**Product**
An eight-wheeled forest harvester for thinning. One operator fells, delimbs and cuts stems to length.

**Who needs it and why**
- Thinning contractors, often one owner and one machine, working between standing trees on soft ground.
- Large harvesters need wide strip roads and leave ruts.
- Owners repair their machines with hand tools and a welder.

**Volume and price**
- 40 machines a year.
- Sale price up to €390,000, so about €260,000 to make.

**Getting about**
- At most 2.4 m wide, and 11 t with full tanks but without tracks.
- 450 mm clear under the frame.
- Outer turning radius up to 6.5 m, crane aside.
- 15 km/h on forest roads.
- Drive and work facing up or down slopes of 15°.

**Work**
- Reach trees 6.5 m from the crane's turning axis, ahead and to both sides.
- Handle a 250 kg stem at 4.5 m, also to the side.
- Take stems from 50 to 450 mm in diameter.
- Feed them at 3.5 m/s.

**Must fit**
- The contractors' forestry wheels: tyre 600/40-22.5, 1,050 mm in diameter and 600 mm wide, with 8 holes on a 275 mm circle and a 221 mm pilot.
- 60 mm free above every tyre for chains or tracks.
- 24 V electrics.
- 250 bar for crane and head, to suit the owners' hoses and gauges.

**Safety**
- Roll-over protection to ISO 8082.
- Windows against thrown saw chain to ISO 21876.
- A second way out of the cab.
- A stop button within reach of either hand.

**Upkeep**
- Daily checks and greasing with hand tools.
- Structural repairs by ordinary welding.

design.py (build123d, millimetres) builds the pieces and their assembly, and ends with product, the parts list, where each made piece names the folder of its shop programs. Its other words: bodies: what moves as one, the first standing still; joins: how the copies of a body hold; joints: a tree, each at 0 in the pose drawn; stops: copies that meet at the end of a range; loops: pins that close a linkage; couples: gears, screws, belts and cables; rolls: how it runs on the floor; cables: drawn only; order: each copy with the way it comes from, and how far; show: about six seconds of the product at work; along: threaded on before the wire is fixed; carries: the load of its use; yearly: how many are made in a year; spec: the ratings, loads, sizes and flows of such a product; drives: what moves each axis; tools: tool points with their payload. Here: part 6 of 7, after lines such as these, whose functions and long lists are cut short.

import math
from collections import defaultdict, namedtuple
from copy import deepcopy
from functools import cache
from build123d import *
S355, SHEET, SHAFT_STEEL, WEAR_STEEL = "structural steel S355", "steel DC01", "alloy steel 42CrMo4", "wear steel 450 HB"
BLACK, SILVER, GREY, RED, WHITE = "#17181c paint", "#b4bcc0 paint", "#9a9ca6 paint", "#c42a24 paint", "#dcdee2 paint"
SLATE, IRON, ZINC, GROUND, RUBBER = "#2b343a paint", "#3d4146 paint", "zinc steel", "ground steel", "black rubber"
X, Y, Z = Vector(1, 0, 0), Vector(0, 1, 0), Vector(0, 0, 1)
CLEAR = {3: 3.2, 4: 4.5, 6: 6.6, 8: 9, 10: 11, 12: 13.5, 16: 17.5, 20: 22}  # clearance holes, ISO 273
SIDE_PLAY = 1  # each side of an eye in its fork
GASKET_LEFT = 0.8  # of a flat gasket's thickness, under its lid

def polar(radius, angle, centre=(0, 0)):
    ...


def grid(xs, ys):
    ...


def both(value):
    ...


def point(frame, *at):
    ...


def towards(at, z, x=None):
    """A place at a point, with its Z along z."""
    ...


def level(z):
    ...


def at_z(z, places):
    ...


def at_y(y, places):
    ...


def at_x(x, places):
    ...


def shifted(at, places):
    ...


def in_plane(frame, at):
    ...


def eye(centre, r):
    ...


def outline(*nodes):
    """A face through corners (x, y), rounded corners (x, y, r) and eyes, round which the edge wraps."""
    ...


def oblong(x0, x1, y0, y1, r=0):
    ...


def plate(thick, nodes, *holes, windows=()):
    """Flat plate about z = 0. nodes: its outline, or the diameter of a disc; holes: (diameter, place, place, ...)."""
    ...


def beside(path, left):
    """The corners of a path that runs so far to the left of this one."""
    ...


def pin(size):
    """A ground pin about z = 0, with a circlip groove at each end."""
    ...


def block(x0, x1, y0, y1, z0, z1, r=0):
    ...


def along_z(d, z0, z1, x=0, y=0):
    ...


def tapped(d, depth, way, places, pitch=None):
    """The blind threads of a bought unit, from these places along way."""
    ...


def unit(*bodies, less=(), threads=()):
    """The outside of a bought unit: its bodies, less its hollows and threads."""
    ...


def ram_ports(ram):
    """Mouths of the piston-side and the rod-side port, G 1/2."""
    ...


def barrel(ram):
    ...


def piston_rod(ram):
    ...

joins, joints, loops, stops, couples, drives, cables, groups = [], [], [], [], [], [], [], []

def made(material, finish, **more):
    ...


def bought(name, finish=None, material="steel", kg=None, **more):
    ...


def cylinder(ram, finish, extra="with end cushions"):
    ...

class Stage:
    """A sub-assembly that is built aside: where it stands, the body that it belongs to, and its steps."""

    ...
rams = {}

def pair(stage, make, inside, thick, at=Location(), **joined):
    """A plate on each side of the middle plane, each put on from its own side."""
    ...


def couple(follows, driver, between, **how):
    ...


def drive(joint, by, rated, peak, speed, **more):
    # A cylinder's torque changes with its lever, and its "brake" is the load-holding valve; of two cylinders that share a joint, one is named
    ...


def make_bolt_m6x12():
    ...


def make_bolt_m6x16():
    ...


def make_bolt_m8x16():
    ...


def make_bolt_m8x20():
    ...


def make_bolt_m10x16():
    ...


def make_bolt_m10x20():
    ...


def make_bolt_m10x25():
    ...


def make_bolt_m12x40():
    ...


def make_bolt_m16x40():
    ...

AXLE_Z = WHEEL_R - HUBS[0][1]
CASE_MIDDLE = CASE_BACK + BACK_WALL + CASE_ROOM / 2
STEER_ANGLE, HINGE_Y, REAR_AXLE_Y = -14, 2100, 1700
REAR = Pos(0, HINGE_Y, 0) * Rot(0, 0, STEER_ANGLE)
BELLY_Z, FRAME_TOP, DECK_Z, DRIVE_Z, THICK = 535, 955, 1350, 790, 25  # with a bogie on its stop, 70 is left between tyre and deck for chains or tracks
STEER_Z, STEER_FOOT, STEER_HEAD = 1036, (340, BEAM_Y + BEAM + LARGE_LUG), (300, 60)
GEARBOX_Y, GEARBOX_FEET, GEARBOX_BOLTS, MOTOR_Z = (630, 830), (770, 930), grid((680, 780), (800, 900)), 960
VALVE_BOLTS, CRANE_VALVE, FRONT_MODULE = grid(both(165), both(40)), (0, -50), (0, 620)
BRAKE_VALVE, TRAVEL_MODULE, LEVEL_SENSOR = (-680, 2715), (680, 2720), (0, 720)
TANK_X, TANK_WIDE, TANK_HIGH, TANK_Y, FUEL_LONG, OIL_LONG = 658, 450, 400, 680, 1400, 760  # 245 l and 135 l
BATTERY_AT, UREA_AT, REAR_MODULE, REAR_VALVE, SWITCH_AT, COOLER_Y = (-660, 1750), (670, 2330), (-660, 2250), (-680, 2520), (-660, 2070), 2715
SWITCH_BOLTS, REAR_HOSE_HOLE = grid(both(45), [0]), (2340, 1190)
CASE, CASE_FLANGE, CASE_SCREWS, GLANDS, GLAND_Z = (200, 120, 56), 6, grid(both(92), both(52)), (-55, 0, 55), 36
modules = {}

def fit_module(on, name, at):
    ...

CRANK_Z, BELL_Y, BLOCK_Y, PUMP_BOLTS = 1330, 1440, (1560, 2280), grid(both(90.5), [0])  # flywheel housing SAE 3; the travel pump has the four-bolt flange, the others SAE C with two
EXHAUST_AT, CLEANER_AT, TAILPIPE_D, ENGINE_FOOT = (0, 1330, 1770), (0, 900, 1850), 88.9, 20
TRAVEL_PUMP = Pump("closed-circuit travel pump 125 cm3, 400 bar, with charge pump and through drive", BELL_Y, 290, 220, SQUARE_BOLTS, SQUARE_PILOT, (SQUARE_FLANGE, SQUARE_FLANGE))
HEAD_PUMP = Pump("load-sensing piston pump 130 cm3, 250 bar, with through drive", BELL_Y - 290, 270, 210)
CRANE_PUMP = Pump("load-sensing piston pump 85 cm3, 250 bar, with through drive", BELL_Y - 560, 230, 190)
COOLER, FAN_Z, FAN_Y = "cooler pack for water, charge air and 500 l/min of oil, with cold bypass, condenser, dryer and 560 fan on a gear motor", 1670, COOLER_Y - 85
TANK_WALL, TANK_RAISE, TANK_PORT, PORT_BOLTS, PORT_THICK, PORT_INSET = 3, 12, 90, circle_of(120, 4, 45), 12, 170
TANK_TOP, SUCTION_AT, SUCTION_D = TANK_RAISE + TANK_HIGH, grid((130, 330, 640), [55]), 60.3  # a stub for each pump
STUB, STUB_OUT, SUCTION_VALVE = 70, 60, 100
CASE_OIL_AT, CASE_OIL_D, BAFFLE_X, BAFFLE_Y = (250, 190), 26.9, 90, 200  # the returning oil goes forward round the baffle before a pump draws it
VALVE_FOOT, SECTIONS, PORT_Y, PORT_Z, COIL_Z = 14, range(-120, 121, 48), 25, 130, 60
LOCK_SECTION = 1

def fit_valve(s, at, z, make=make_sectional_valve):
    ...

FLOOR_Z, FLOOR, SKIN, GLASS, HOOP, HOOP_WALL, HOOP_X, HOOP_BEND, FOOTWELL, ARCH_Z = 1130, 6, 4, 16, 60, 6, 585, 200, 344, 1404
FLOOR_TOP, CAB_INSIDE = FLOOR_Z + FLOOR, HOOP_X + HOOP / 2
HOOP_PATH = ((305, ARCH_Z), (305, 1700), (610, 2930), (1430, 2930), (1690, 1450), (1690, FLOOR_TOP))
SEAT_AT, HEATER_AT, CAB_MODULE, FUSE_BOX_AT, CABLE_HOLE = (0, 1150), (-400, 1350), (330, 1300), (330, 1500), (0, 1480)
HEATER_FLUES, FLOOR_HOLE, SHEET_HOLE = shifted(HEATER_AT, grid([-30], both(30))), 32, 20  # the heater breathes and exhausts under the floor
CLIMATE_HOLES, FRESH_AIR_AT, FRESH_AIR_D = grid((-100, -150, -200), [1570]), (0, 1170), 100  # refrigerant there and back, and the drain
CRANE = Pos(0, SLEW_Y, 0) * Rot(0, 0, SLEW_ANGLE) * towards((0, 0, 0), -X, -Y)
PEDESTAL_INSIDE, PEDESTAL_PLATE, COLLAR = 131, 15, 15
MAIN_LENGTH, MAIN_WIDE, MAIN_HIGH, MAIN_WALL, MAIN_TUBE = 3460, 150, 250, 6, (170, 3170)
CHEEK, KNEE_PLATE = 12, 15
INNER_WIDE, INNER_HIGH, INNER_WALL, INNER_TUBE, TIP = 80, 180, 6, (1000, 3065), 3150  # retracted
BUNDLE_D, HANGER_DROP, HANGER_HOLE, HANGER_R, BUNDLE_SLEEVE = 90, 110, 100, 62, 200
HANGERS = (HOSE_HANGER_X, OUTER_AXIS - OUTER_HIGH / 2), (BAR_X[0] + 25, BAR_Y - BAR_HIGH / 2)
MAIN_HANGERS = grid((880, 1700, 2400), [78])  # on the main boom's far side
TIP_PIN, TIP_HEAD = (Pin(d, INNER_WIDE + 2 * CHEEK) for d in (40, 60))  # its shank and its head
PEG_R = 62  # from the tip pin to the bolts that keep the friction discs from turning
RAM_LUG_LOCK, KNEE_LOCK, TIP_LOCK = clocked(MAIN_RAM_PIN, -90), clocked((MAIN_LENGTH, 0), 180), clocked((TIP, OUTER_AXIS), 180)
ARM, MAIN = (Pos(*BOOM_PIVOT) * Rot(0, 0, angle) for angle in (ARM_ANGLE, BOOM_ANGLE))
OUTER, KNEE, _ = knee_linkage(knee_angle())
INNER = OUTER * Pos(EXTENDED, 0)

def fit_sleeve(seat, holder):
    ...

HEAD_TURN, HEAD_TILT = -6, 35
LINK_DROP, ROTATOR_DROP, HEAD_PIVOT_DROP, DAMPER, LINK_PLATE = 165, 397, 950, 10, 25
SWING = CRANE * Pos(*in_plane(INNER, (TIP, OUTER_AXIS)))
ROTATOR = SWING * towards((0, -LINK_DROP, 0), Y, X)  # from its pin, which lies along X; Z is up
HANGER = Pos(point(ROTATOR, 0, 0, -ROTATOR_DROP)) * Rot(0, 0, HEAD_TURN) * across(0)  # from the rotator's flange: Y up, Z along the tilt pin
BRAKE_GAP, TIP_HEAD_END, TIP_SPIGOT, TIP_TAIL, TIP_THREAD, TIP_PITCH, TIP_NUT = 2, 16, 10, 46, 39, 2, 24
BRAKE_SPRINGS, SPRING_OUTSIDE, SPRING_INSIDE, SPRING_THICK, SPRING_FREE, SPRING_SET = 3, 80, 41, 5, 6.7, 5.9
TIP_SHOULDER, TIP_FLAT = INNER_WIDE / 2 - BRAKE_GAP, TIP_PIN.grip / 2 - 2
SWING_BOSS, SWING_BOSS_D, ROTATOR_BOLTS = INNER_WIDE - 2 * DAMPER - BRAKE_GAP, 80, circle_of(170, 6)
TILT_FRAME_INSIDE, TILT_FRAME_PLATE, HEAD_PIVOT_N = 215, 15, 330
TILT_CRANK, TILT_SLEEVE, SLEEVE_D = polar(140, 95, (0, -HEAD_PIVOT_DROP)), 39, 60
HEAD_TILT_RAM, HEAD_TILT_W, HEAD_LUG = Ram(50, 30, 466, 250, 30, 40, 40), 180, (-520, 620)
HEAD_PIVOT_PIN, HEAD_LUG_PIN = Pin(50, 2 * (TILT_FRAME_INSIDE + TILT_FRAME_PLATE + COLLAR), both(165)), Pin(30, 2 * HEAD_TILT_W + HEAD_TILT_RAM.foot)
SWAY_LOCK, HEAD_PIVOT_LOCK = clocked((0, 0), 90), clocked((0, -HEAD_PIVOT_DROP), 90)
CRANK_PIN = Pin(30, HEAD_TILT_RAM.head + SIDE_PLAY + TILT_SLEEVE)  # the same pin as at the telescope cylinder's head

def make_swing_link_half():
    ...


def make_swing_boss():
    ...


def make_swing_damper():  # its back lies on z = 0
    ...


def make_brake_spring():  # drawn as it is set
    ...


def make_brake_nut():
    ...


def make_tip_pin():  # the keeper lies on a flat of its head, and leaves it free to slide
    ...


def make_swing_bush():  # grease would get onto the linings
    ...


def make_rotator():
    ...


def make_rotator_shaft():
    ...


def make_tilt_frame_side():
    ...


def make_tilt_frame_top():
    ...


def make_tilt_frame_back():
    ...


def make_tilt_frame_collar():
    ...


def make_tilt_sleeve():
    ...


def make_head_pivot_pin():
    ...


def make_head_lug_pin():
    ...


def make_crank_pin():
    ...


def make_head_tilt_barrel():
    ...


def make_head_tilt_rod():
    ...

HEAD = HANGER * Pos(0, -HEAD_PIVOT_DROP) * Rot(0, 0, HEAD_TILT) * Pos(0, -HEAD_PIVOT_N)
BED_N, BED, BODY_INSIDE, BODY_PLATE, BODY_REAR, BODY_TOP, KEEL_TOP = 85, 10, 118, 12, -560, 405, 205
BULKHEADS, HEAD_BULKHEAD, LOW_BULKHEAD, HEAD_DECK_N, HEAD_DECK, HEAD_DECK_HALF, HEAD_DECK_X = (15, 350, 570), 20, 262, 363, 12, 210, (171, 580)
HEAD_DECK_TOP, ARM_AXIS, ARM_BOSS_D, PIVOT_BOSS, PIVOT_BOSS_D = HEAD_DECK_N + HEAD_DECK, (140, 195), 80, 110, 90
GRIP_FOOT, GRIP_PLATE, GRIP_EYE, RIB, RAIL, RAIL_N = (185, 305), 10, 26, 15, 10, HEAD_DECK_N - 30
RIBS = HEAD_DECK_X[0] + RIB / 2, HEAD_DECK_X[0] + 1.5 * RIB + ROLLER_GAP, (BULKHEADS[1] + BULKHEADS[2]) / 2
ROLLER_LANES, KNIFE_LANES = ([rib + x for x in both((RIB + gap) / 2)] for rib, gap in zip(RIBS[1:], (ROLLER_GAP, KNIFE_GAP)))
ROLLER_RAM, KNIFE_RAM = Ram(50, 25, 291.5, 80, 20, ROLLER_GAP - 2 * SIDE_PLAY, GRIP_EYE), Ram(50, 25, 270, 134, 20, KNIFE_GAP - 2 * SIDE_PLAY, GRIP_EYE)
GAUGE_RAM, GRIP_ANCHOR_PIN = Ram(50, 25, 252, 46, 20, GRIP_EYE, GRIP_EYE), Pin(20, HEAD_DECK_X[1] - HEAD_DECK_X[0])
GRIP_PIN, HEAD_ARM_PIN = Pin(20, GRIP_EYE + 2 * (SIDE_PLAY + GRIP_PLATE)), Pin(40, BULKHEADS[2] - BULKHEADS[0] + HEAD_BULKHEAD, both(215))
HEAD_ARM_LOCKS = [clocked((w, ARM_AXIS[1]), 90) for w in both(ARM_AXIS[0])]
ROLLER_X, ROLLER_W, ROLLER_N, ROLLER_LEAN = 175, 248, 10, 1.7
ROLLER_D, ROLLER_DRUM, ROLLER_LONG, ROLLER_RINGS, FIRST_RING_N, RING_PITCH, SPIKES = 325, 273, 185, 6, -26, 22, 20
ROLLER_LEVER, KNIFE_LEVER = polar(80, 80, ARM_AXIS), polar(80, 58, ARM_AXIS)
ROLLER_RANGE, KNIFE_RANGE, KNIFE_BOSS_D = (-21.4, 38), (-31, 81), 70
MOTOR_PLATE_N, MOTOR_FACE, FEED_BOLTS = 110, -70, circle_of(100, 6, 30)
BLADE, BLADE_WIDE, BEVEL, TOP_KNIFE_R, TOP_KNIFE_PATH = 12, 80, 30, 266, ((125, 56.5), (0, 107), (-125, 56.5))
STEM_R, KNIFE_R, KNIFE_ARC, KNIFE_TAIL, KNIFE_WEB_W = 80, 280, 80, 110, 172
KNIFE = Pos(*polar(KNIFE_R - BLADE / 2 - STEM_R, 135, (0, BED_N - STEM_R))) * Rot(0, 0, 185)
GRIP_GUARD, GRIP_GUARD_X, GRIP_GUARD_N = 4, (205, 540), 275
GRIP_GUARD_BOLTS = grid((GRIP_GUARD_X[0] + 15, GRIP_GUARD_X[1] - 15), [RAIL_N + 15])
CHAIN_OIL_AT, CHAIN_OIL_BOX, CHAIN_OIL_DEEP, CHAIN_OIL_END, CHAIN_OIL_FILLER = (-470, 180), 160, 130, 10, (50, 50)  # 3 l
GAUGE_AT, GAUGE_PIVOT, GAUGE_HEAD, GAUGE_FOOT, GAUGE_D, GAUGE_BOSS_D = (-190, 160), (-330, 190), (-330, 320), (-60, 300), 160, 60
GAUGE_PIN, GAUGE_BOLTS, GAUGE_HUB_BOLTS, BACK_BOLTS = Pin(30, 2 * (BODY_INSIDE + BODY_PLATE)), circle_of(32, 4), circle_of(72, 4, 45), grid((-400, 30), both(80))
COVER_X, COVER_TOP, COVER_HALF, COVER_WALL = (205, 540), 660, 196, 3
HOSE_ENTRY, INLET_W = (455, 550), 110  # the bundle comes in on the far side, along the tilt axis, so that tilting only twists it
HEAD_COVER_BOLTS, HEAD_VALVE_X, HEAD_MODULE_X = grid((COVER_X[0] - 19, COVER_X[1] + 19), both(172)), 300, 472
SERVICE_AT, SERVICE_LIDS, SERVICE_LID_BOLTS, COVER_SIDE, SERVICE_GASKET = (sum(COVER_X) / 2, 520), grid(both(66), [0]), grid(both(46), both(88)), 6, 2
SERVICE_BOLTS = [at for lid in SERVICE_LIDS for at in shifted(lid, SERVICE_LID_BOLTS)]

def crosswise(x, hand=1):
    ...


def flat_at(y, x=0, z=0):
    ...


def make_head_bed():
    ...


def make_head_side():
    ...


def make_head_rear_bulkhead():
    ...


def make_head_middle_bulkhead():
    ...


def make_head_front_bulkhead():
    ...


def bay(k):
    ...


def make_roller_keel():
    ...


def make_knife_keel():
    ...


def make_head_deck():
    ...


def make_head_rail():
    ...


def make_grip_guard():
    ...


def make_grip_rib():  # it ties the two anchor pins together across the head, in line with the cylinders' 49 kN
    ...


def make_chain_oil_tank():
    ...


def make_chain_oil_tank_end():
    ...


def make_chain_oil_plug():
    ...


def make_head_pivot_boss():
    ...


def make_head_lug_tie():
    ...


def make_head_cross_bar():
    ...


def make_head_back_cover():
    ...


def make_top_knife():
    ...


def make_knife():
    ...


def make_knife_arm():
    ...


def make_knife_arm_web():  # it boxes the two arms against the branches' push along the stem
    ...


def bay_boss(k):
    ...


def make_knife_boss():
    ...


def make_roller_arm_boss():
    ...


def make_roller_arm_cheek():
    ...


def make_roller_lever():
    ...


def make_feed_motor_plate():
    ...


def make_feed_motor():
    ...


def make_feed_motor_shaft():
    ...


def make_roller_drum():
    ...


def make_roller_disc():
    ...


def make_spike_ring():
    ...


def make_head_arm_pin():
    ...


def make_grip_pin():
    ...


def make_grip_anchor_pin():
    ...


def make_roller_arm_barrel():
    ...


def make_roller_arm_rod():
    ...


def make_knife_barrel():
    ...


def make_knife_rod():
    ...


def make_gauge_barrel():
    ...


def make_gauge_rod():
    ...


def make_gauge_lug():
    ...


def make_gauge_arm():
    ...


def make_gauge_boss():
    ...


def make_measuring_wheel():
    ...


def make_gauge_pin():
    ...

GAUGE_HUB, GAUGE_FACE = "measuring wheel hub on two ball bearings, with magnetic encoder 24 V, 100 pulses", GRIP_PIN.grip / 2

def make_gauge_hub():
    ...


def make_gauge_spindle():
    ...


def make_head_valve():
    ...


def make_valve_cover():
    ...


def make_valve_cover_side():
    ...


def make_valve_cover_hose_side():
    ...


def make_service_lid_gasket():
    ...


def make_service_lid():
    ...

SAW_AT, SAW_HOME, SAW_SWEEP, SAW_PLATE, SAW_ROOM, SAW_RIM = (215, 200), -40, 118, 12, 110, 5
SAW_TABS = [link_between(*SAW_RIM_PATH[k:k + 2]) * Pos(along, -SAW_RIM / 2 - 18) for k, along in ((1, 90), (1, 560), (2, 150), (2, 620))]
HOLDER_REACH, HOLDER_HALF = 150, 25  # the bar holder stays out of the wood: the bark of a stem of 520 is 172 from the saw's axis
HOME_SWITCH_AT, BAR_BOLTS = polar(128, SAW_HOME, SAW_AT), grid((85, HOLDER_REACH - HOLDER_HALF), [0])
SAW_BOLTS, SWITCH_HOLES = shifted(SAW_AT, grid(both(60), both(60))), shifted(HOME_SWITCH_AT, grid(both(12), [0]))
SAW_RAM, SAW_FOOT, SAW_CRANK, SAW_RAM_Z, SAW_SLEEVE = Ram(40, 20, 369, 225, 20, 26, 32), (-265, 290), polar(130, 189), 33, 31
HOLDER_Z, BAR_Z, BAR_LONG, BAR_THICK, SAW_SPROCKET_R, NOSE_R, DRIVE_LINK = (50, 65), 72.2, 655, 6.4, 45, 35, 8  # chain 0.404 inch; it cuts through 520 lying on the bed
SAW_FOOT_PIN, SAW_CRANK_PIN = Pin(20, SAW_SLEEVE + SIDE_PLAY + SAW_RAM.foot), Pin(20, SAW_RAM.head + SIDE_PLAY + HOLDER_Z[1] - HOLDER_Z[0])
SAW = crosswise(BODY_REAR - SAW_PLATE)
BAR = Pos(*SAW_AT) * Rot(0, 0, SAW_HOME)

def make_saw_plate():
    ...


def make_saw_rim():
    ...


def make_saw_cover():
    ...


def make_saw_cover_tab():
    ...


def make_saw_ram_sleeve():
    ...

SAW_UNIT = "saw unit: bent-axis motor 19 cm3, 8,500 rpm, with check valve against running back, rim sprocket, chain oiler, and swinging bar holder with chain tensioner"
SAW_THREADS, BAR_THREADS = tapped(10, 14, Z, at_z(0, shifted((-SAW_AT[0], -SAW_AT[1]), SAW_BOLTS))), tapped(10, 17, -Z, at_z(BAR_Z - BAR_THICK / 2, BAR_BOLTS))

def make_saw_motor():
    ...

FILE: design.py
@bought(SAW_UNIT, "grey steel", threads=BAR_THREADS)
def make_bar_holder():
    z0, z1 = HOLDER_Z
    arm = level((z0 + z1) / 2) * plate(z1 - z0, (eye(SAW_CRANK, 22), eye((0, 0), 55), eye(BAR_BOLTS[1], HOLDER_HALF), eye((0, 0.1), 55)), (SAW_CRANK_PIN.d, SAW_CRANK))
    pad = extrude(Plane.XY.offset(z1) * outline(*[eye(at, HOLDER_HALF - 1) for at in BAR_BOLTS]), amount=BAR_Z - BAR_THICK / 2 - z1, dir=Z)
    return unit(arm, along_z(82, 14.2, z0), pad, less=[along_z(56.2, 14, 45.2), along_z(66.2, 27.9, 36.1), along_z(32, 45, z1)], threads=BAR_THREADS)


@bought(SAW_UNIT, GROUND)
def make_saw_sprocket():
    return unit(along_z(60, -100, -70), along_z(30, -70, BAR_Z), along_z(2 * (SAW_SPROCKET_R - DRIVE_LINK), BAR_Z - 2, BAR_Z + 2),
                *[along_z(2 * SAW_SPROCKET_R - 0.4, BAR_Z + hand * 1.1, BAR_Z + hand * 5) for hand in (1, -1)])


def chain_line(inset, start=0):
    """The line that the chain runs on, so far inside; with start, the bar's part of it."""
    r = SAW_SPROCKET_R + (NOSE_R - SAW_SPROCKET_R) * start / BAR_LONG
    return eye((start, 0), r - inset), eye((BAR_LONG, 0), NOSE_R - inset)


SAW_BAR = f"harvester saw bar, {BAR_LONG} between centres, for 0.404 inch chain, with nose sprocket"


@bought(SAW_BAR, "steel")
def make_saw_bar():
    groove = plate(2.2, chain_line(-1, 65), windows=[chain_line(DRIVE_LINK + 0.5, 65)])
    blank = unit(plate(BAR_THICK, chain_line(0.2, 100), windows=[oblong(BAR_BOLTS[0][0] - 15, BAR_BOLTS[1][0] + 15, *both(CLEAR[10] / 2), 5)]), less=[groove, along_z(2 * (NOSE_R - DRIVE_LINK) + 1, -1.1, 1.1, BAR_LONG)])
    return unit(blank, along_z(20, -2, 2, BAR_LONG))


@bought(SAW_BAR, GROUND)
def make_nose_sprocket():
    return plate(2, 2 * (NOSE_R - DRIVE_LINK), (20.1, (0, 0)))


@bought("harvester saw chain 0.404 inch, 2 mm gauge", "grey steel")
def make_saw_chain():  # the links as one band
    slope = math.degrees(math.asin((SAW_SPROCKET_R - NOSE_R) / BAR_LONG))
    cutter = plate(8, ((0, 4), (20, 4), (20, 12), (0, 10)))
    cutters = [Rot(0, 0, -slope * hand) * Pos(x, hand * SAW_SPROCKET_R) * Rot(0, 0, 90 - 90 * hand) * deepcopy(cutter) for hand in (1, -1) for x in range(40, BAR_LONG - 25, 41)]
    return unit(plate(8, chain_line(-7), windows=[chain_line(0)]), plate(2, chain_line(-1), windows=[chain_line(DRIVE_LINK)]), *cutters)


SWITCH_THREADS = tapped(8, 12, Z, at_z(0, grid(both(12), [0])))


@bought("inductive switch 40 x 40 with brass inserts, 24 V PNP, 15 mm range", "#e07818 plastic", "PBT-GF30", threads=SWITCH_THREADS)
def make_saw_home_switch():
    return unit(block(-20, 20, -20, 20, 0, HOLDER_Z[0] - 6, 2), threads=SWITCH_THREADS)


@made(SHAFT_STEEL, GROUND)
def make_saw_foot_pin():
    return pin(SAW_FOOT_PIN)


@cylinder(SAW_RAM, BLACK)
def make_saw_swing_barrel():
    return barrel(SAW_RAM)


@cylinder(SAW_RAM, "chrome")
def make_saw_swing_rod():
    return piston_rod(SAW_RAM)


HANDS = (("near", 1), ("far", -1))


def weld_head(s):
    bed = s.put(make_head_bed, flat_at(BED_N + BED / 2))
    keels = [s.put(make, way=Y, weld=bed) for make in (make_roller_keel, make_knife_keel)]
    walls = [s.put(make, crosswise(x), Y, weld=[bed, keel]) for make, x, keel in zip((make_head_rear_bulkhead, make_head_middle_bulkhead, make_head_front_bulkhead), BULKHEADS, (keels[0], *keels))]
    s.put(make_top_knife, towards((BULKHEADS[2] + (HEAD_BULKHEAD + BLADE_WIDE) / 2, 0, 0), X, -Z), X, weld=walls[2])
    pair(s, make_gauge_lug, GRIP_PIN.grip / 2 - GRIP_PLATE, GRIP_PLATE, weld=walls[0])
    sides = pair(s, make_head_side, BODY_INSIDE, BODY_PLATE, weld=[bed, *walls[:2]])
    s.put_all(make_head_cross_bar, [flat_at(BODY_TOP - BODY_PLATE / 2, x) for x in {x for x, _ in BACK_BOLTS}], Y, weld=sides)
    deck = s.put(make_head_deck, flat_at(HEAD_DECK_N + HEAD_DECK / 2), Y, weld=[*sides, *walls[1:]])
    ribs = s.put_all(make_grip_rib, [crosswise(x) for x in RIBS], [-Y * 35, Z * 500], weld=deck)
    pair(s, make_head_rail, HEAD_DECK_HALF - RAIL, RAIL, weld=[deck, *ribs])
    tank = s.put(make_chain_oil_tank, towards((*CHAIN_OIL_AT, -BODY_INSIDE - BODY_PLATE), X, -Z), -Z, weld=sides[1])
    end = Pos(*CHAIN_OIL_AT, -BODY_INSIDE - BODY_PLATE - CHAIN_OIL_DEEP - CHAIN_OIL_END / 2)
    s.put(make_chain_oil_tank_end, end, -Z, weld=tank)
    pivots, tie = [], s.put(make_head_lug_tie, Pos(*HEAD_LUG))
    for (_, hand), wall in zip(HANDS, sides):
        at = (0, HEAD_PIVOT_N, hand * (TILT_FRAME_INSIDE - SIDE_PLAY - PIVOT_BOSS / 2))
        pivots.append((s.put(make_head_pivot_boss, Pos(*at), Z * hand, weld=wall), at))
        s.put(make_tilt_sleeve, Pos(*HEAD_LUG, hand * (HEAD_TILT_W - HEAD_TILT_RAM.foot / 2 - SIDE_PLAY - TILT_SLEEVE / 2)), Z * hand, weld=[wall, tie])
    saw = s.within(SAW)
    back = saw.put(make_saw_plate, level(-SAW_PLATE / 2), weld=[bed, *sides])
    saw.put(make_saw_ram_sleeve, Pos(*SAW_FOOT, SAW_SLEEVE / 2 - SAW_PLATE), weld=back)
    saw.put_all(make_saw_cover_tab, [tab * level(SAW_ROOM - CHEEK / 2) for tab in SAW_TABS], weld=saw.put(make_saw_rim, level(SAW_ROOM / 2), weld=back))
    for holder, at in pivots:
        s.bushes(50, holder, at, Z, PIVOT_BOSS, out=[-X * 100, Y * 400])
    s.bolts(make_chain_oil_plug, [point(end, *CHAIN_OIL_FILLER, -CHAIN_OIL_END / 2)], -Z)


def build_roller(name, frame):
    s = Stage(name, frame)
    shell = s.put(make_roller_drum, level(ROLLER_N))
    s.put(make_roller_disc, level(MOTOR_FACE - 6), -Z, weld=shell)
    for k in range(ROLLER_RINGS):
        s.put(make_spike_ring, level(FIRST_RING_N + RING_PITCH * k) * Rot(0, 0, 180 * k / SPIKES), weld=shell)
    return s


def leaning(hand):
    """Where a roller arm stands on the stem."""
    axis = Pos(0, ARM_AXIS[1], hand * ARM_AXIS[0])
    return HEAD * axis * Rot(hand * ROLLER_LEAN, 0, 0) * axis.inverse()


def build_roller_arm(word, hand, lane):
    s = Stage(f"{word} roller arm", leaning(hand))
    axis, motor_at = (sum(bay(0)) / 2, ARM_AXIS[1], hand * ARM_AXIS[0]), towards((ROLLER_X, 0, hand * ROLLER_W), Y, Z * hand)
    hub = s.put(make_roller_arm_boss, towards(axis, X))
    plates = [*[(lane + x, make_roller_lever) for x in both((GRIP_PIN.grip - GRIP_PLATE) / 2)], *[(ROLLER_X + x, make_roller_arm_cheek) for x in both(85)]]
    names = [(s.put(make, crosswise(x, hand), X, weld=hub), make) for x, make in sorted(plates, key=lambda item: item[0])]
    s.put(make_feed_motor_plate, motor_at * level(MOTOR_PLATE_N + 10), -Y, weld=[name for name, make in names if make is make_roller_arm_cheek])
    s.bushes(40, hub, axis, X, bay_boss(0))
    feed, roller = s.within(motor_at), f"{word} roller"
    motor = feed.step([feed.copy(make_feed_motor), feed.copy(make_feed_motor_shaft, body=roller)], -Z)
    feed.bolts(make_bolt_m12x40, at_z(MOTOR_PLATE_N + 20, FEED_BOLTS), Z)
    feed.fit(build_roller(roller, feed.frame), -Z)
    feed.bolts(make_bolt_m12x40, at_z(MOTOR_FACE - 12, FEED_BOLTS), -Z, roller)
    feed.joint(roller, s.body, roller, (0, 0, 0), Z * hand)
    drive(roller, motor, 1300, 1500, 1430, brake=False)
    return s


def build_knife(word, hand, lane):
    s = Stage(f"{word} knife", HEAD)
    axis = (sum(bay(1)) / 2, ARM_AXIS[1], hand * ARM_AXIS[0])
    hub = s.put(make_knife_boss, towards(axis, X))
    arms = [s.put(make_knife_arm, crosswise(lane + x, hand), X, weld=hub) for x in both((GRIP_PIN.grip - GRIP_PLATE) / 2)]
    s.put(make_knife_arm_web, Pos(lane, 0, hand * KNIFE_WEB_W), Z * hand, weld=arms)
    s.put(make_knife, crosswise(lane + 4, hand) * KNIFE * Rot(0, 90 + 90 * hand, 0), X, weld=arms)
    s.bushes(40, hub, axis, X, bay_boss(1))
    return s


def fit_grips(s):
    """Each roller arm and knife has a cylinder that crosses the head from the other side's anchor pin, and closes it with its piston side."""
    kinds = ((build_roller_arm, ROLLER_LANES, ROLLER_LEVER, ROLLER_RANGE, ROLLER_RAM, (make_roller_arm_barrel, make_roller_arm_rod), 3000),
             (build_knife, KNIFE_LANES, KNIFE_LEVER, KNIFE_RANGE, KNIFE_RAM, (make_knife_barrel, make_knife_rod), 2300))
    for k, (word, hand) in enumerate(HANDS):
        for build, lanes, lever, span, size, makes, rated in kinds:
            arm, x = build(word, hand, lanes[k]), lanes[k]
            foot, head = point(arm.frame.inverse() * HEAD, x, GRIP_FOOT[1], -hand * GRIP_FOOT[0]), (x, lever[1], hand * lever[0])
            ram = arm.ram(arm.name, size, makes, (s.body, foot), (arm.name, head), X * hand, -1)
            arm.pin(make_grip_pin, GRIP_PIN, head, X)
            s.fit(arm, [Z * hand * 700])
            s.joint(arm.name, s.body, arm.name, (x, ARM_AXIS[1], hand * ARM_AXIS[0]), -X * hand, span)
            drive(arm.name, ram, rated, round(1.3 * rated), 90)
    for (_, hand), lock in zip(HANDS, HEAD_ARM_LOCKS):
        s.locked_pin(make_head_arm_pin, HEAD_ARM_PIN, crosswise((BULKHEADS[0] + BULKHEADS[2]) / 2, -1) * lock)
        s.pin(make_grip_anchor_pin, GRIP_ANCHOR_PIN, (sum(HEAD_DECK_X) / 2, GRIP_FOOT[1], hand * GRIP_FOOT[0]), X, out=Z * hand * 400)
        s.put(make_grip_guard, level(hand * (HEAD_DECK_HALF + GRIP_GUARD / 2)), Z * hand)
        s.bolts(make_bolt_m8x16, at_z(hand * (HEAD_DECK_HALF + GRIP_GUARD), GRIP_GUARD_BOLTS), Z * hand)


def fit_gauge(head):
    s = Stage("gauge arm", HEAD)
    hub = s.put(make_gauge_boss, Pos(*GAUGE_PIVOT))
    pair(s, make_gauge_arm, GRIP_PIN.grip / 2 - GRIP_PLATE, GRIP_PLATE, weld=hub)
    s.bushes(30, hub, GAUGE_PIVOT, Z, 2 * (BODY_INSIDE - SIDE_PLAY))
    s.step([s.copy(make_gauge_hub, Pos(*GAUGE_AT)), s.copy(make_gauge_spindle, Pos(*GAUGE_AT), "measuring wheel")], Z)
    s.bolts(make_bolt_m6x16, at_z(GAUGE_FACE + 8, shifted(GAUGE_AT, GAUGE_HUB_BOLTS)), Z)
    s.put(make_measuring_wheel, Pos(*GAUGE_AT), -Y, "measuring wheel")
    s.bolts(make_bolt_m6x16, at_z(-4, shifted(GAUGE_AT, GAUGE_BOLTS)), -Z, "measuring wheel")
    s.joint("measuring wheel", s.body, "measuring wheel", (*GAUGE_AT, 20), Z)
    head.fit(s, Y)
    head.pin(make_gauge_pin, GAUGE_PIN, GAUGE_PIVOT, Z)
    ram = head.ram("gauge", GAUGE_RAM, (make_gauge_barrel, make_gauge_rod), (head.body, GAUGE_FOOT), (s.body, GAUGE_HEAD), -Z, 1)
    for at, body in ((GAUGE_FOOT, head.body), (GAUGE_HEAD, s.body)):
        head.pin(make_grip_pin, GRIP_PIN, at, Z, body, Y * 400)
    head.joint("gauge arm", head.body, s.body, GAUGE_PIVOT, Z, (-8, 12))
    drive("gauge arm", ram, 270, 360, 60)  # at 15 bar
    head.put(make_head_back_cover, flat_at(BODY_TOP + 1.5), Y)
    head.bolts(make_bolt_m8x16, at_y(BODY_TOP + 3, BACK_BOLTS), Y)

def fit_saw(head):
    s = head.within(SAW)
    s.put(make_saw_home_switch, Pos(*HOME_SWITCH_AT))
    s.bolts(make_bolt_m8x20, at_z(-SAW_PLATE, SWITCH_HOLES), -Z)
    motor, _, sprocket = s.step([s.copy(make_saw_motor, Pos(*SAW_AT)), s.copy(make_bar_holder, BAR, "saw bar"), s.copy(make_saw_sprocket, BAR, "saw motor")], Z)
    s.bolts(make_bolt_m10x25, at_z(-SAW_PLATE, SAW_BOLTS), -Z)
    foot, head_at = (*SAW_FOOT, SAW_RAM_Z), point(BAR, *SAW_CRANK, SAW_RAM_Z)
    ram = s.ram("saw swing", SAW_RAM, (make_saw_swing_barrel, make_saw_swing_rod), (s.body, foot), ("saw bar", head_at), Z, [-Y * 80, Z * 400])
    s.pin(make_saw_foot_pin, SAW_FOOT_PIN, (*SAW_FOOT, SAW_FOOT_PIN.grip / 2 - SAW_PLATE), Z)
    s.pin(make_grip_pin, SAW_CRANK_PIN, point(BAR, *SAW_CRANK, HOLDER_Z[1] - SAW_CRANK_PIN.grip / 2), Z, "saw bar", -Y * 500 - X * 100)
    bar = s.within(BAR * level(BAR_Z), "saw bar")
    _, nose = bar.step([bar.copy(make_saw_bar), bar.copy(make_nose_sprocket, Pos(BAR_LONG, 0), "nose sprocket")], Z)
    couple("nose sprocket", "saw motor", [nose, sprocket], belt=bar.put(make_saw_chain, way="wound"))
    bar.bolts(make_bolt_m10x20, at_z(BAR_THICK / 2, BAR_BOLTS), Z)
    s.put(make_saw_cover, level(SAW_ROOM + 2))
    s.bolts(make_bolt_m10x16, [point(tab, 0, 0, SAW_ROOM + 4) for tab in SAW_TABS], Z)
    s.joint("saw swing", s.body, "saw bar", (*SAW_AT, 30), -Z, (0, SAW_SWEEP))
    s.joint("saw motor", s.body, "saw motor", (*SAW_AT, 30), -Z)
    bar.joint("nose sprocket", "saw bar", "nose sprocket", (BAR_LONG, 0, 0), -Z)
    drive("saw swing", ram, 280, 600, 120)  # at 50 bar
    drive("saw motor", [motor, sprocket], 60, 75, 51000, brake=False)


def fit_valve_cover(head):
    deck = head.within(towards((0, HEAD_DECK_TOP, 0), Y, Z))
    fit_module(deck, "head", Pos(0, HEAD_MODULE_X))
    fit_valve(deck, (0, HEAD_VALVE_X), 0, make_head_valve)
    s, face = Stage("valve cover", HEAD, head.body), COVER_HALF + COVER_SIDE
    hood, lid = s.put(make_valve_cover), face + GASKET_LEFT * SERVICE_GASKET
    s.put(make_valve_cover_side, level(face - COVER_SIDE / 2), weld=hood)
    fit_sleeve(s.within(towards((*HOSE_ENTRY, COVER_SIDE / 2 - face), -Z, -Y)), s.put(make_valve_cover_hose_side, level(COVER_SIDE / 2 - face), -Z, weld=hood))
    s.put(make_service_lid_gasket, Pos(*SERVICE_AT, face + SERVICE_GASKET / 2))
    s.put_all(make_service_lid, [Pos(*at, lid + 1.5) for at in shifted(SERVICE_AT, SERVICE_LIDS)])
    s.bolts(make_bolt_m6x12, at_z(lid + 3, shifted(SERVICE_AT, SERVICE_BOLTS)), Z)
    head.fit(s, Y)
    head.bolts(make_bolt_m8x16, at_y(HEAD_DECK_TOP + COVER_WALL, HEAD_COVER_BOLTS), Y)


def build_tilt_frame():
    s = Stage("tilt frame", HANGER)
    top = s.put(make_tilt_frame_top, flat_at(-10))
    sides = pair(s, make_tilt_frame_side, TILT_FRAME_INSIDE, TILT_FRAME_PLATE, weld=top)
    s.put(make_tilt_frame_back, way=Y - X, weld=sides)
    for (_, hand), wall in zip(HANDS, sides):
        s.put(make_tilt_frame_collar, HEAD_PIVOT_LOCK * level(hand * (HEAD_PIVOT_PIN.grip - COLLAR) / 2), Z * hand, weld=wall)
        s.put(make_tilt_sleeve, Pos(*TILT_CRANK, hand * (HEAD_LUG_PIN.grip / 2 + SIDE_PLAY + TILT_SLEEVE / 2)), Z * hand, weld=wall)
    rotator = s.within(HANGER.inverse() * ROTATOR)
    parts = rotator.step([rotator.copy(make_rotator, body="rotator"), s.copy(make_rotator_shaft, flat_at(ROTATOR_DROP))], Z)
    s.bolts(make_bolt_m16x40, at_y(-20, ROTATOR_BOLTS), -Y)
    s.joint("rotator", "rotator", s.body, (0, 100, 0), Y, both(140))
    drive("rotator", parts, 1800, 2000, 120)
    return s


def build_head():
    s = Stage("head", HEAD)
    weld_head(s)
    fit_grips(s)
    fit_gauge(s)
    fit_saw(s)
    fit_valve_cover(s)
    crank = in_plane(HEAD.inverse() * HANGER, TILT_CRANK)
    for word, hand in HANDS:
        ram = s.ram(f"{word} head tilt", HEAD_TILT_RAM, (make_head_tilt_barrel, make_head_tilt_rod), (s.body, (*HEAD_LUG, hand * HEAD_TILT_W)), ("tilt frame", (*crank, hand * HEAD_TILT_W)), Z, Z * hand)
    s.pin(make_head_lug_pin, HEAD_LUG_PIN, HEAD_LUG, Z)
    s.fit(build_tilt_frame(), Y)
    s.locked_pin(make_head_pivot_pin, HEAD_PIVOT_PIN, HEAD.inverse() * HANGER * HEAD_PIVOT_LOCK, "tilt frame")
    for _, hand in HANDS:
        s.pin(make_crank_pin, CRANK_PIN, (*crank, hand * (HEAD_TILT_W - HEAD_TILT_RAM.head / 2 + CRANK_PIN.grip / 2)), Z * hand, "tilt frame", [Y * 300, -X * 900])
    s.joint("head tilt", "tilt frame", "head", (0, HEAD_PIVOT_N, TILT_FRAME_INSIDE), Z, (-35 - HEAD_TILT, 90 - HEAD_TILT))
    drive("head tilt", ram, 3100, 5000, 80)  # its section is limited to 200 bar
    return s


def hang_head(machine):
    link, lower = Stage("swing link", SWING), Pos(0, -LINK_DROP) * towards((0, 0, 0), X, Z)
    halves = [link.put(make_swing_link_half)]
    halves.append(link.put(make_swing_link_half, lower, -Y, weld=halves))
    bosses = [link.within(at).put(make_swing_boss, level(-BRAKE_GAP / 2), weld=half) for at, half in zip((Location(), lower), halves)]
    for at, holder in zip((Location(), lower), bosses):
        link.within(at).put(make_swing_bush, level(-BRAKE_GAP / 2), press=holder)
    s = machine.within(SWING, "swing link")
    for name, part, at, lock, on, moves, fork, span in (("swing", link, Location(), SWING.inverse() * CRANE * INNER * TIP_LOCK, "inner boom", "swing link", "inner boom", (-27, 70)),
                                                        ("sway", build_head(), lower, lower * SWAY_LOCK, "swing link", "rotator", "rotator", both(30))):
        s.fit(part, -Y)
        pivot, brake, cheek, aside = s.within(at), s.within(lock, fork), TIP_PIN.grip / 2, -Y * 300
        brake.put_all(make_swing_damper, [level(-INNER_WIDE / 2), level(TIP_SHOULDER) * Rot(180, 0, 0)], -X if part is link else Y)
        brake.put(make_tip_pin, way=[Z * (TIP_PIN.grip + TIP_TAIL + 9), aside])
        brake.keeper(TIP_HEAD, Location(), out=aside, bolt=make_bolt_m10x16)
        for way in (Z, -Z):
            brake.bolts(make_bolt_m10x25, [X * PEG_R + way * cheek], way, path=[way * 40, aside])
        outside, out = brake.within(level(-cheek) * Rot(180, 0, 0)), [Z * (TIP_TAIL + 2), point(Rot(180, 0, 0), aside)]
        for k in range(BRAKE_SPRINGS):
            outside.put(make_brake_spring, level(SPRING_SET * (k + k % 2)) * Rot(180 * k, 0, 0), out)
        outside.put(make_brake_nut, level(BRAKE_SPRINGS * SPRING_SET), out)
        pivot.joint(name, on, moves, (0, 0, 0), Z, span, holds_by="load")  # it hangs plumb, damped by its discs, and leans on the tip plates only when the outer boom points upward


# ---------------------------------------------------------------- Hoses and cables
# A wrapped bundle loops from the crane's foot, up the main boom and under the outer boom to the head
#
# Oil, from the diesel's three pumps and the oil tank; each pump has its own suction hose and shut-off, and the returns run through the cooler to the tank's filter:
#   travel pump, 400 bar, 250 l/min   two 38 hoses to the travel motor
#   head pump, 250 bar, 240 l/min     the 90 bundle (pressure 38 outside and 25 inside, 8 m/s; return 44 and 32, 5 m/s; drain 16, load sense 12, the head's 24 V and CAN 10) to the head valve:
#                                     near feed, roller arms (and the gauge arm at 15 bar), knives, saw motor (and its swing at 50 bar), head tilt, far feed
#   crane pump, 250 bar, 170 l/min    crane valve: slew, lift (94 l/min in 16 inside), reach, telescope (112 l/min in 19, its rod side 55 in 13), rotator, crane tilt
#                                     chassis valve: steering, make-up oil of the frame locks, four bogie lifts (up, down, shut, float); its priority port feeds the fan
#                                     frame locks: piston side to piston side and rod side to rod side, through the seat valves on the two cylinders
#                                     brake valve: service brakes, and release of the spring brakes, in both axles
#                                     shuttle tees give the pump the highest load signal of the three
#   case oil                          of the three pumps and the travel, feed and saw motors: straight to the tank, past cooler and filter
# The cab: refrigerant from the diesel's compressor through the condenser to the roof and back.
# The diesel: outside air from the cleaner through turbochargers and cooler, water through the cooler, fuel there and back, urea to the exhaust treatment.
# Hoses end in swaged fittings and tees, and wear spiral guards where they pass a plate's edge; these and their clips aren't drawn
# 24 V, from two 95 Ah batteries in series and the 120 A alternator, through the main switch and its fuse box:
#   starter rail, 70 mm2, 600 A for 10 s   starter and alternator; the block is the return
#   cab rail, 16 mm2, fuse 80 A            solid-state fuse box and cab module: 20 lamps 34 A, climate 13 A, heater 4 A, wiper 2 A, seat 8 A, screens 3 A, pedals, antenna
#   valve rail, 6 mm2, fuse 30 A           through the three stop buttons' contacts and their relay to the rear, travel, front and head modules, 10 A each
#       rear module    chassis valve, 10 coils of 0.75 A, and 2 lamps of 1.7 A; level senders; on its CAN the engine and the urea pump
#       travel module  travel pump 2, travel motor 1, brake valve 2 and frame locks 2 coils of 0.75 A, and 2 lamps of 1.7 A; speed pickup on a 24 V input
#       front module   crane valve, 12 coils of 0.75 A; on its CAN the level sensor and the sensors of tilt, slew, lift, reach, telescope and rotator
#       head module    head valve, 12 coils of 0.75 A; diameter potentiometers on 5 V inputs; length encoder (A and B) and saw-home switch on the three 24 V inputs
#   From these sensors the controller keeps the crane clear of the cab, and stops it reaching further sideways at 66 kN m on level ground, less on a slope.
#   When one of them fails, it stops outward movement and slewing to the side.
#   A stop button drops the valve rail: the spools centre, the frame locks shut, the engine stops, and the spring brakes of axles and slew go on.
# 5 V, 0.1 A, on each board: controller, CAN and sensors. Each module's cable carries plus, minus and the CAN pair.

Spot = namedtuple("Spot", "body at")
HOSE, WRAP, WIRE, LIVE = "black rubber", "#33363d plastic", "black plastic", "#c42a24 plastic"
LOOM, LOOM_PITCH, PORT_DEEP = 3, 24, 9
RING_SLOTS = (153, 137, 238, 251, 267, 283, 296, 307, 316, 166)  # round the bundle in the slewing ring, in degrees
RETURN_X, RETURN_Z, STUB_X, CORE_Y = -405, DECK_Z + 270, TANK_WIDE / 2 + STUB_OUT - TANK_X, COOLER_Y - 130
FILTER_PORT = -TANK_X, TANK_Y + OIL_LONG - PORT_INSET + 85, DECK_Z + TANK_TOP + PORT_THICK + 55


def on(body, frame, *corners):
    return [Spot(body, point(frame, *at)) for at in corners]


def on_front(*corners):
    return on("front frame", Location(), *corners)


def on_rear(*corners):
    return on("rear frame", REAR, *corners)


def on_head(*corners):
    return on("head", HEAD, *corners)


def on_pedestal(*corners):
    return on("pedestal", CRANE, *corners)


def lay(d, finish, *legs):
    """A line through these corners; each is rounded as widely as its neighbours allow, up to twelve diameters."""
    spots = [spot for leg in legs for spot in leg]
    runs = [b.at - a.at for a, b in zip(spots, spots[1:])]
    turns = [0, *(math.tan(math.radians(a.get_angle(b)) / 2) for a, b in zip(runs, runs[1:])), 0]
    rooms = [run.length / max(a + b, 0.01) for run, a, b in zip(runs, turns, turns[1:])]
    backs = [turn * min(12 * d, *rooms[max(k - 1, 0):k + 1]) for k, turn in enumerate(turns)]
    through = []
    for k, run in enumerate(runs):
        way, (a, b) = run.normalized(), spots[k:k + 2]
        ends = [(a.body, a.at + way * backs[k]), (b.body, b.at - way * backs[k + 1])]
        for body, at in ends:
            if not through or (at - Vector(through[-1][1])).length > d / 4:
                through.append([body, list(at), list(way)])
    cables.append({"d": d, "finish": finish, "through": through})


def lane(trunk, offset):
    """The corners of a line that runs beside a trunk."""
    ways, spots = [(b.at - a.at).normalized() for a, b in zip(trunk, trunk[1:])], []
    for spot, before, after in zip(trunk, ways[:1] + ways, ways + ways[-1:]):
        offset = offset - before * (offset.dot(before + after) / before.dot(before + after))
        spots.append(Spot(spot.body, spot.at + offset))
    return spots


def port(name, k, lead):
    """From so far before a cylinder's port into it; k is 0 for the piston's side and 1 for the rod's."""
    size, at = rams[name]
    x, y, _ = ram_ports(size)[k]
    return on(f"{name} barrel", at, (x, y + lead, 0), (x, y - PORT_DEEP, 0))


def banjo(name, k, lead):
    """The same through a banjo fitting, along the pins."""
    size, at = rams[name]
    x, y, _ = ram_ports(size)[k]
    return on(f"{name} barrel", at, *[(x, y - 5, math.copysign(14, lead) + z) for z in (lead, 0)])


def gland(name, k, lead):
    """Out of a module's case and so far on."""
    return on(modules[name].body, modules[name].frame, *[(GLANDS[k], -CASE[1] / 2 - y, GLAND_Z) for y in (0, 20 + lead)])


VALVES = {"chassis": ("rear frame", REAR * Pos(*REAR_VALVE, DECK_Z)), "crane": ("front frame", Pos(*CRANE_VALVE, FRAME_TOP)),
          "head": ("head", HEAD * towards((HEAD_VALVE_X, HEAD_DECK_TOP, 0), Y, Z))}


def section(valve, n, k, lead, tee=0):
    """Up out of port k of a valve's section n."""
    return on(*VALVES[valve], *[(SECTIONS[n] + tee, both(PORT_Y)[k], PORT_Z + z) for z in (0, lead)])


def coils(valve):
    """A harness along both rows of coils, round one end of the valve."""
    return on(*VALVES[valve], *[(x, y, COIL_Z + 22) for x, y in ((150, 72), (-178, 72), (-178, -72), (SECTIONS[-1] + 5, -72))])


def chassis_trunk():
    """From the chassis valve along the engine, over the centre joint and under the cab."""
    return [*on_rear((-205, 2395, 1400), (-205, 2395, 1050), (-205, 800, 1125), (-70, 520, 1215), (-70, 290, 1215)),
            *on_front((-70, 1960, 1190), (-70, 1780, 1060), (-70, 1560, 1060), (-100, 1400, 890), (-175, 1230, 880), (-175, 640, 880))]


def loom(slot):
    row, column = divmod(slot, LOOM)
    return lane(chassis_trunk(), point(REAR, (column - 1) * LOOM_PITCH, (row - 1.5) * LOOM_PITCH) - REAR.position)


def from_chassis_valve(n, k, to):
    """Over the valve's other ports to above a spot in the well."""
    start = section("chassis", n, k, 150 - 18 * n)
    return [*start, Spot(to.body, Vector(to.at.X, to.at.Y, start[1].at.Z))]


def under_table(n, k):
    """From the crane valve down behind the tilt table."""
    x, y, lead = SECTIONS[n] + 20 * k - 10, -250 - 28 * k, 86 + 28 * k
    return [*section("crane", n, k, lead), *on_front((x, y, FRAME_TOP + PORT_Z + lead), (x, y, 820 - 28 * k), (x / 2 - 30, -470, 820 - 28 * k))]


def through_ring(slot):
    x, z = polar(92, RING_SLOTS[slot])
    return on("tilt base", CRANE, (x, 810, z)) + on_pedestal((x, 1290, z))


def foot_loop(slot):
    """Out at the pedestal's back, over the lift cylinder's foot and so above the tilt cylinders, and up outside the lower arm."""
    trunk = on_pedestal((-220, 1470, -97), (-400, 1480, -97), (-560, 1500, -97), (-560, 1530, -320), (-250, 1570, -300), (190, 1680, -240)) + on("main boom", CRANE, (520, 2150, -200))
    return lane(trunk, point(CRANE, 0, 26 * (slot // 2 - 1), 26 * (0.5 - slot % 2)) - CRANE.position)


def sleeve(at, *z):
    return [(at[0] + x, at[1], *z) for x in both(BUNDLE_SLEEVE / 2)]


def telescope_loop():
    """Through the two hangers under the booms, and between them."""
    outer, inner = (sleeve((x, y - HANGER_DROP)) for x, y in HANGERS)
    return [*on("outer boom", CRANE * OUTER, *outer, (1290, outer[0][1]), (1190, -690)), *on("inner boom", CRANE * INNER, (1600, -690), (1870, inner[0][1]), *inner)]


def lay_head_bundle():
    # From sleeve to sleeve it is 2 m long at the knee, 2.1 at the telescope and 3.2 at the tip; bent to three diameters, the joints ask 1.7, 1.85 and 2.85 at most.
    (first, y), far = MAIN_HANGERS[0], MAIN_WIDE / 2 + HANGER_DROP
    lay(BUNDLE_D, WRAP, on_rear((HEAD_PUMP.size / 2, 1090, CRANK_Z + 30), (398, 1075, 1465), (320, 665, 1452), (70, 470, 1270), (70, 230, 1215)),
        on_front((60, 1960, 1190), (60, 1790, 1075), (60, 1570, 1065), (95, 1360, 875), (180, 1130, 880), (160, 420, 825), (162, 170, 891), (162, -130, 891), (162, -330, 765)),
        on("tilt base", CRANE, (-40, 760)), on_pedestal((-40, 1500), (545, 1170), (1060, 1690, 40), (1135, 2250, 140)),
        on("main boom", CRANE * MAIN, (first - 370, y, far), *[at for hanger in MAIN_HANGERS for at in sleeve(hanger, far)], (2640, y, far), (3200, 220, 340)),
        on("outer boom", CRANE * OUTER, (-160, 110, 350), (180, 70, 250), (600, HANGERS[0][1] - HANGER_DROP)), telescope_loop(),
        on("inner boom", CRANE * INNER, (2480, HANGERS[1][1] - HANGER_DROP)),
        on_head((980, 1220, -760), (400, 720, -1150), (70, 110, -1160), (190, 140, -670), *[(*HOSE_ENTRY, w) for w in (-500, -300, -80)]))


def lay_pump_hoses():
    for (y, z), pump in zip(SUCTION_AT, (CRANE_PUMP, HEAD_PUMP, TRAVEL_PUMP)):
        lay(72, HOSE, on_rear(*[(STUB_X + SUCTION_VALVE + x, TANK_Y + y, DECK_Z + z) for x in (0, 40)], (-pump.size / 2, TANK_Y + y, CRANK_Z + 35)))
    for x in both(40):
        lay(38, HOSE, on_rear((x, 1300, CRANK_Z - TRAVEL_PUMP.size / 2), (x, 1300, 1040), (x, GEARBOX_Y[1] + 350, 1040)))
    pump, inlet, low, high = -CRANE_PUMP.size / 2, REAR_VALVE[0] + 148, REAR_VALVE[1] - PORT_Y, DECK_Z + 80
    lay(22, HOSE, on_rear((pump, 740, 1370), (-300, 740, high + 70), (-400, 860, high + 70), (-400, 2350, high + 70), (-400, low, high), (inlet, low, high)))
    lay(22, HOSE, on_rear((inlet, low + 50, high), (RETURN_X, low + 50, high), (RETURN_X, low + 50, RETURN_Z)))
    for k in (0, 1):
        lay(16, HOSE, on_rear(*[(x, low + 15 + 20 * k, z) for x, z in ((inlet, DECK_Z + 40), (-300, DECK_Z + 40), (-300, FAN_Z), (-50, FAN_Z))]))
    for slot, hand, start in ((0, -1, ((pump, 720, 1300), (-235, 720, 1300), (-200, 570, 1230))), (2, 1, ((-200, 885, RETURN_Z), (-200, 700, 1480)))):
        lay(28, HOSE, on_rear(*start), loom(slot)[3:],
            on_front((hand * 70, 450, 880), (hand * 85, 250, 1020), (hand * 235, 110, 1020), (hand * 235, CRANE_VALVE[1], 1000), (hand * 148, CRANE_VALVE[1], 1000)))


def lay_returns():
    x, y, z = FILTER_PORT
    lay(44, HOSE, on_rear((315, 885, 1435), (300, 885, RETURN_Z), (RETURN_X, 885, RETURN_Z), (RETURN_X, CORE_Y, RETURN_Z)))  # out of the head's bundle; the valves' returns join it
    lay(50, HOSE, on_rear((RETURN_X, CORE_Y, z), (RETURN_X, 1800, z), (x, 1530, z), (x, y, z)))
    y, z, rail = TANK_Y + CASE_OIL_AT[0], DECK_Z + CASE_OIL_AT[1], -200
    lay(22, HOSE, on_rear((-68, 1115, 1020), (rail, 1115, 1020), (rail, 1115, z), (rail, y, z), (STUB_X, y, z)))  # the travel motor's case oil, which the others' joins
    for pump in (TRAVEL_PUMP, HEAD_PUMP, CRANE_PUMP):
        at, top = pump.face - pump.long + 105, CRANK_Z + pump.size / 2 + 25
        lay(16, HOSE, on_rear((-45, at, top), (-130, at, top), (rail, 1015, z)))
    lay(16, HOSE, on_rear((300, 920, 1430), (250, 920, z), (-130, 920, z), (rail, 1015, z)))  # out of the head's bundle
    pump, inlet = -CRANE_PUMP.size / 2, REAR_VALVE[0] + 148
    lay(10, HOSE, on_rear((pump, 704, 1340), (-190, 704, 1340)), loom(11)[3:], on_front((-60, 450, 880), (-60, 250, 1045), (-215, 110, 1045), (-215, -20, 1030), (-148, -20, 1030)))  # load sense
    lay(10, HOSE, on_rear((inlet, REAR_VALVE[1], DECK_Z + 95), (-425, REAR_VALVE[1], DECK_Z + 95), (-425, 2350, 1575), (-425, 704, 1575), (-120, 704, 1575), (-120, 704, 1340)))


def lay_brake_lines():
    x, y = BRAKE_VALVE[0] + 148, BRAKE_VALVE[1]
    for k, (to_y, to_z) in enumerate(((-PORT_Y, 80), (0, 95), (PORT_Y, 80))):  # pressure, load sense and return, from the chassis valve's
        lay(10, HOSE, on_rear((x, y + 25 - 25 * k, DECK_Z + 70), (-470 - 12 * k, y + 25 - 25 * k, DECK_Z + 70), (-470 - 12 * k, 2590, DECK_Z + 130), (-470 - 12 * k, REAR_VALVE[1] + to_y, DECK_Z + to_z)))
    for hand in (1, -1):  # service brake and parking brake
        way, z = lane(loom(9), point(REAR, 6 * hand, 0) - REAR.position), DECK_Z + 180 + 8 * hand
        valve = on_rear((x, y + 20 * hand, DECK_Z + 35), (-480 + 8 * hand, y + 20 * hand, DECK_Z + 35), (-480 + 8 * hand, 2620, z), (-480 + 8 * hand, 2440, z))
        lay(10, HOSE, valve, [Spot("rear frame", Vector(way[0].at.X, way[0].at.Y, z))], way[1:], on_front((-80 + 12 * hand, 300, 850), (-80 + 12 * hand, 112, 850)))
        x_tee, _, z_tee = point(REAR.inverse(), way[1].at)
        lay(10, HOSE, on_rear(*[(across_x, REAR_AXLE_Y + 14 * hand, high) for across_x, high in ((x_tee, z_tee), (-80, 980), (-80, AXLE_Z + 154))]))


def lay_climate_hoses():
    compressor = lambda x: on_rear((x, BLOCK_Y[1], 1520), (x, 2370, 1520))
    lay(14, HOSE, compressor(245), on_rear((330, 2480, 1520), (330, CORE_Y, 1520)))
    starts = ([*compressor(195), *on_rear((-180, 2370, 1520)), *loom(14)[1:7]], [*on_rear((-330, CORE_Y, 1500), (-330, 2500, 1500), (-230, 2455, 1420)), *loom(12)[1:7]], [])
    for k, (start, at) in enumerate(zip(starts, CLIMATE_HOLES)):
        x, low = HOOP / 2 - HOOP_X + 45 - 16 * k, FLOOR_TOP + 130 - 20 * k
        lay(14, HOSE, start, on_front((*at, 1060), (*at, FLOOR_TOP), (*at, low), (x, 1620, low), *at_x(x, beside(HOOP_PATH, -45)[4:2:-1]), (x, 1200 - 40 * k, 2920), (-380, 1200 - 40 * k, 2920)))


def lay_engine_hoses():
    core, block_end = CORE_Y, BLOCK_Y[1]
    lay(70, HOSE, on_rear((280, *CLEANER_AT[1:]), (520, *CLEANER_AT[1:]), (520, 1800, 1880), (700, 2300, 1920), (250, 2300, 1720), (250, 2060, 1720)))  # intake
    lay(50, HOSE, on_rear((250, 1840, 1805), (250, 1840, 1975), (380, 2400, 1930), (380, core, 1930)))  # charge air
    lay(50, HOSE, on_rear((-380, core, 1930), (-380, 2480, 1930), (-160, 2330, 1740), (-160, block_end - 60, 1740)))
    lay(45, HOSE, on_rear((0, block_end, 1790), (0, 2370, 1790), (200, 2490, 1940), (200, core, 1940)))  # water
    lay(45, HOSE, on_rear((120, block_end, 1480), (120, 2380, 1480), (380, 2490, 1430), (380, core, 1430)))
    x, y, z = TANK_X - 35, TANK_Y + FUEL_LONG - PORT_INSET, DECK_Z + TANK_TOP + PORT_THICK + 25
    for off in both(8):  # fuel
        lay(12, HOSE, on_rear((x, y + off, z), (460, y + off, z), (410, y + off, z), (410, 1880 + off, 1500), (252, 1880 + off, 1500)))
    lay(6, HOSE, on_rear((x, y, z - 12), (420, y, z - 12), (420, 2330, 1500), (-230, 2330, 1460)), loom(13)[1:8], on_front((-200, 1480, 1105), (*HEATER_AT, 1100), (*HEATER_AT, FLOOR_TOP)))  # the heater's fuel
    lay(10, HOSE, on_rear((UREA_AT[0] - 135, 2270, 1540), (410, 2270, 1540), (410, EXHAUST_AT[1], 1540), (410, *EXHAUST_AT[1:]), (330, *EXHAUST_AT[1:])))
    for at, finish in zip(HEATER_FLUES, (WIRE, "stainless steel")):
        lay(24, finish, on_front((*at, FLOOR_TOP), (*at, 940)))


def lay_chassis_hoses():
    for k in (0, 1):
        way = loom(1 + 2 * k)
        lay(14, HOSE, from_chassis_valve(0, k, way[0]), way[1:7], on_front((-90, 1650, STEER_Z)), port("right steering", 1 - k, 90))
        lay(14, HOSE, port("right steering", k, 60)[::-1], on_front((0, 1300, 1070 + 25 * k)), port("left steering", 1 - k, 60))
        way = lane(chassis_trunk(), point(REAR, 46, 12 - 24 * k) - REAR.position)
        lay(12, HOSE, from_chassis_valve(LOCK_SECTION, k, way[0]), way[1:3], on_rear((-190, 490 - 30 * k, 1330), (-475, 490 - 30 * k, 1330)), port("right lock", k, 57))
        lay(16, HOSE, port("right lock", k, 50)[::-1], on_rear(*[(x, 430 - 20 * k, 1370) for x in both(468)]), port("left lock", k, 50))
        for n, (word, hand) in enumerate((("right", -1), ("left", 1))):
            way, y = loom(4 + 2 * n + k), (485, 310)[k]
            lay(14, HOSE, from_chassis_valve(2 + n, k, way[0]), way[1:], on_front((hand * 100, y, 880), (hand * 100, y, 1112), (hand * 290, y + 40, 1112)), port(f"front {word} bogie lift", k, 36))
            x, y, z = -150 + 40 * n + 18 * k, REAR_HOSE_HOLE[0] - 9 + 18 * k, REAR_HOSE_HOLE[1] + 9 - 18 * n
            drop = on_rear((x, y + 20, z), (hand * 230, y, z), (hand * CASE_MIDDLE, y, z))[:2 + k]
            lay(14, HOSE, from_chassis_valve(4 + n, k, drop[0]), drop, port(f"rear {word} bogie lift", k, z - 1076))
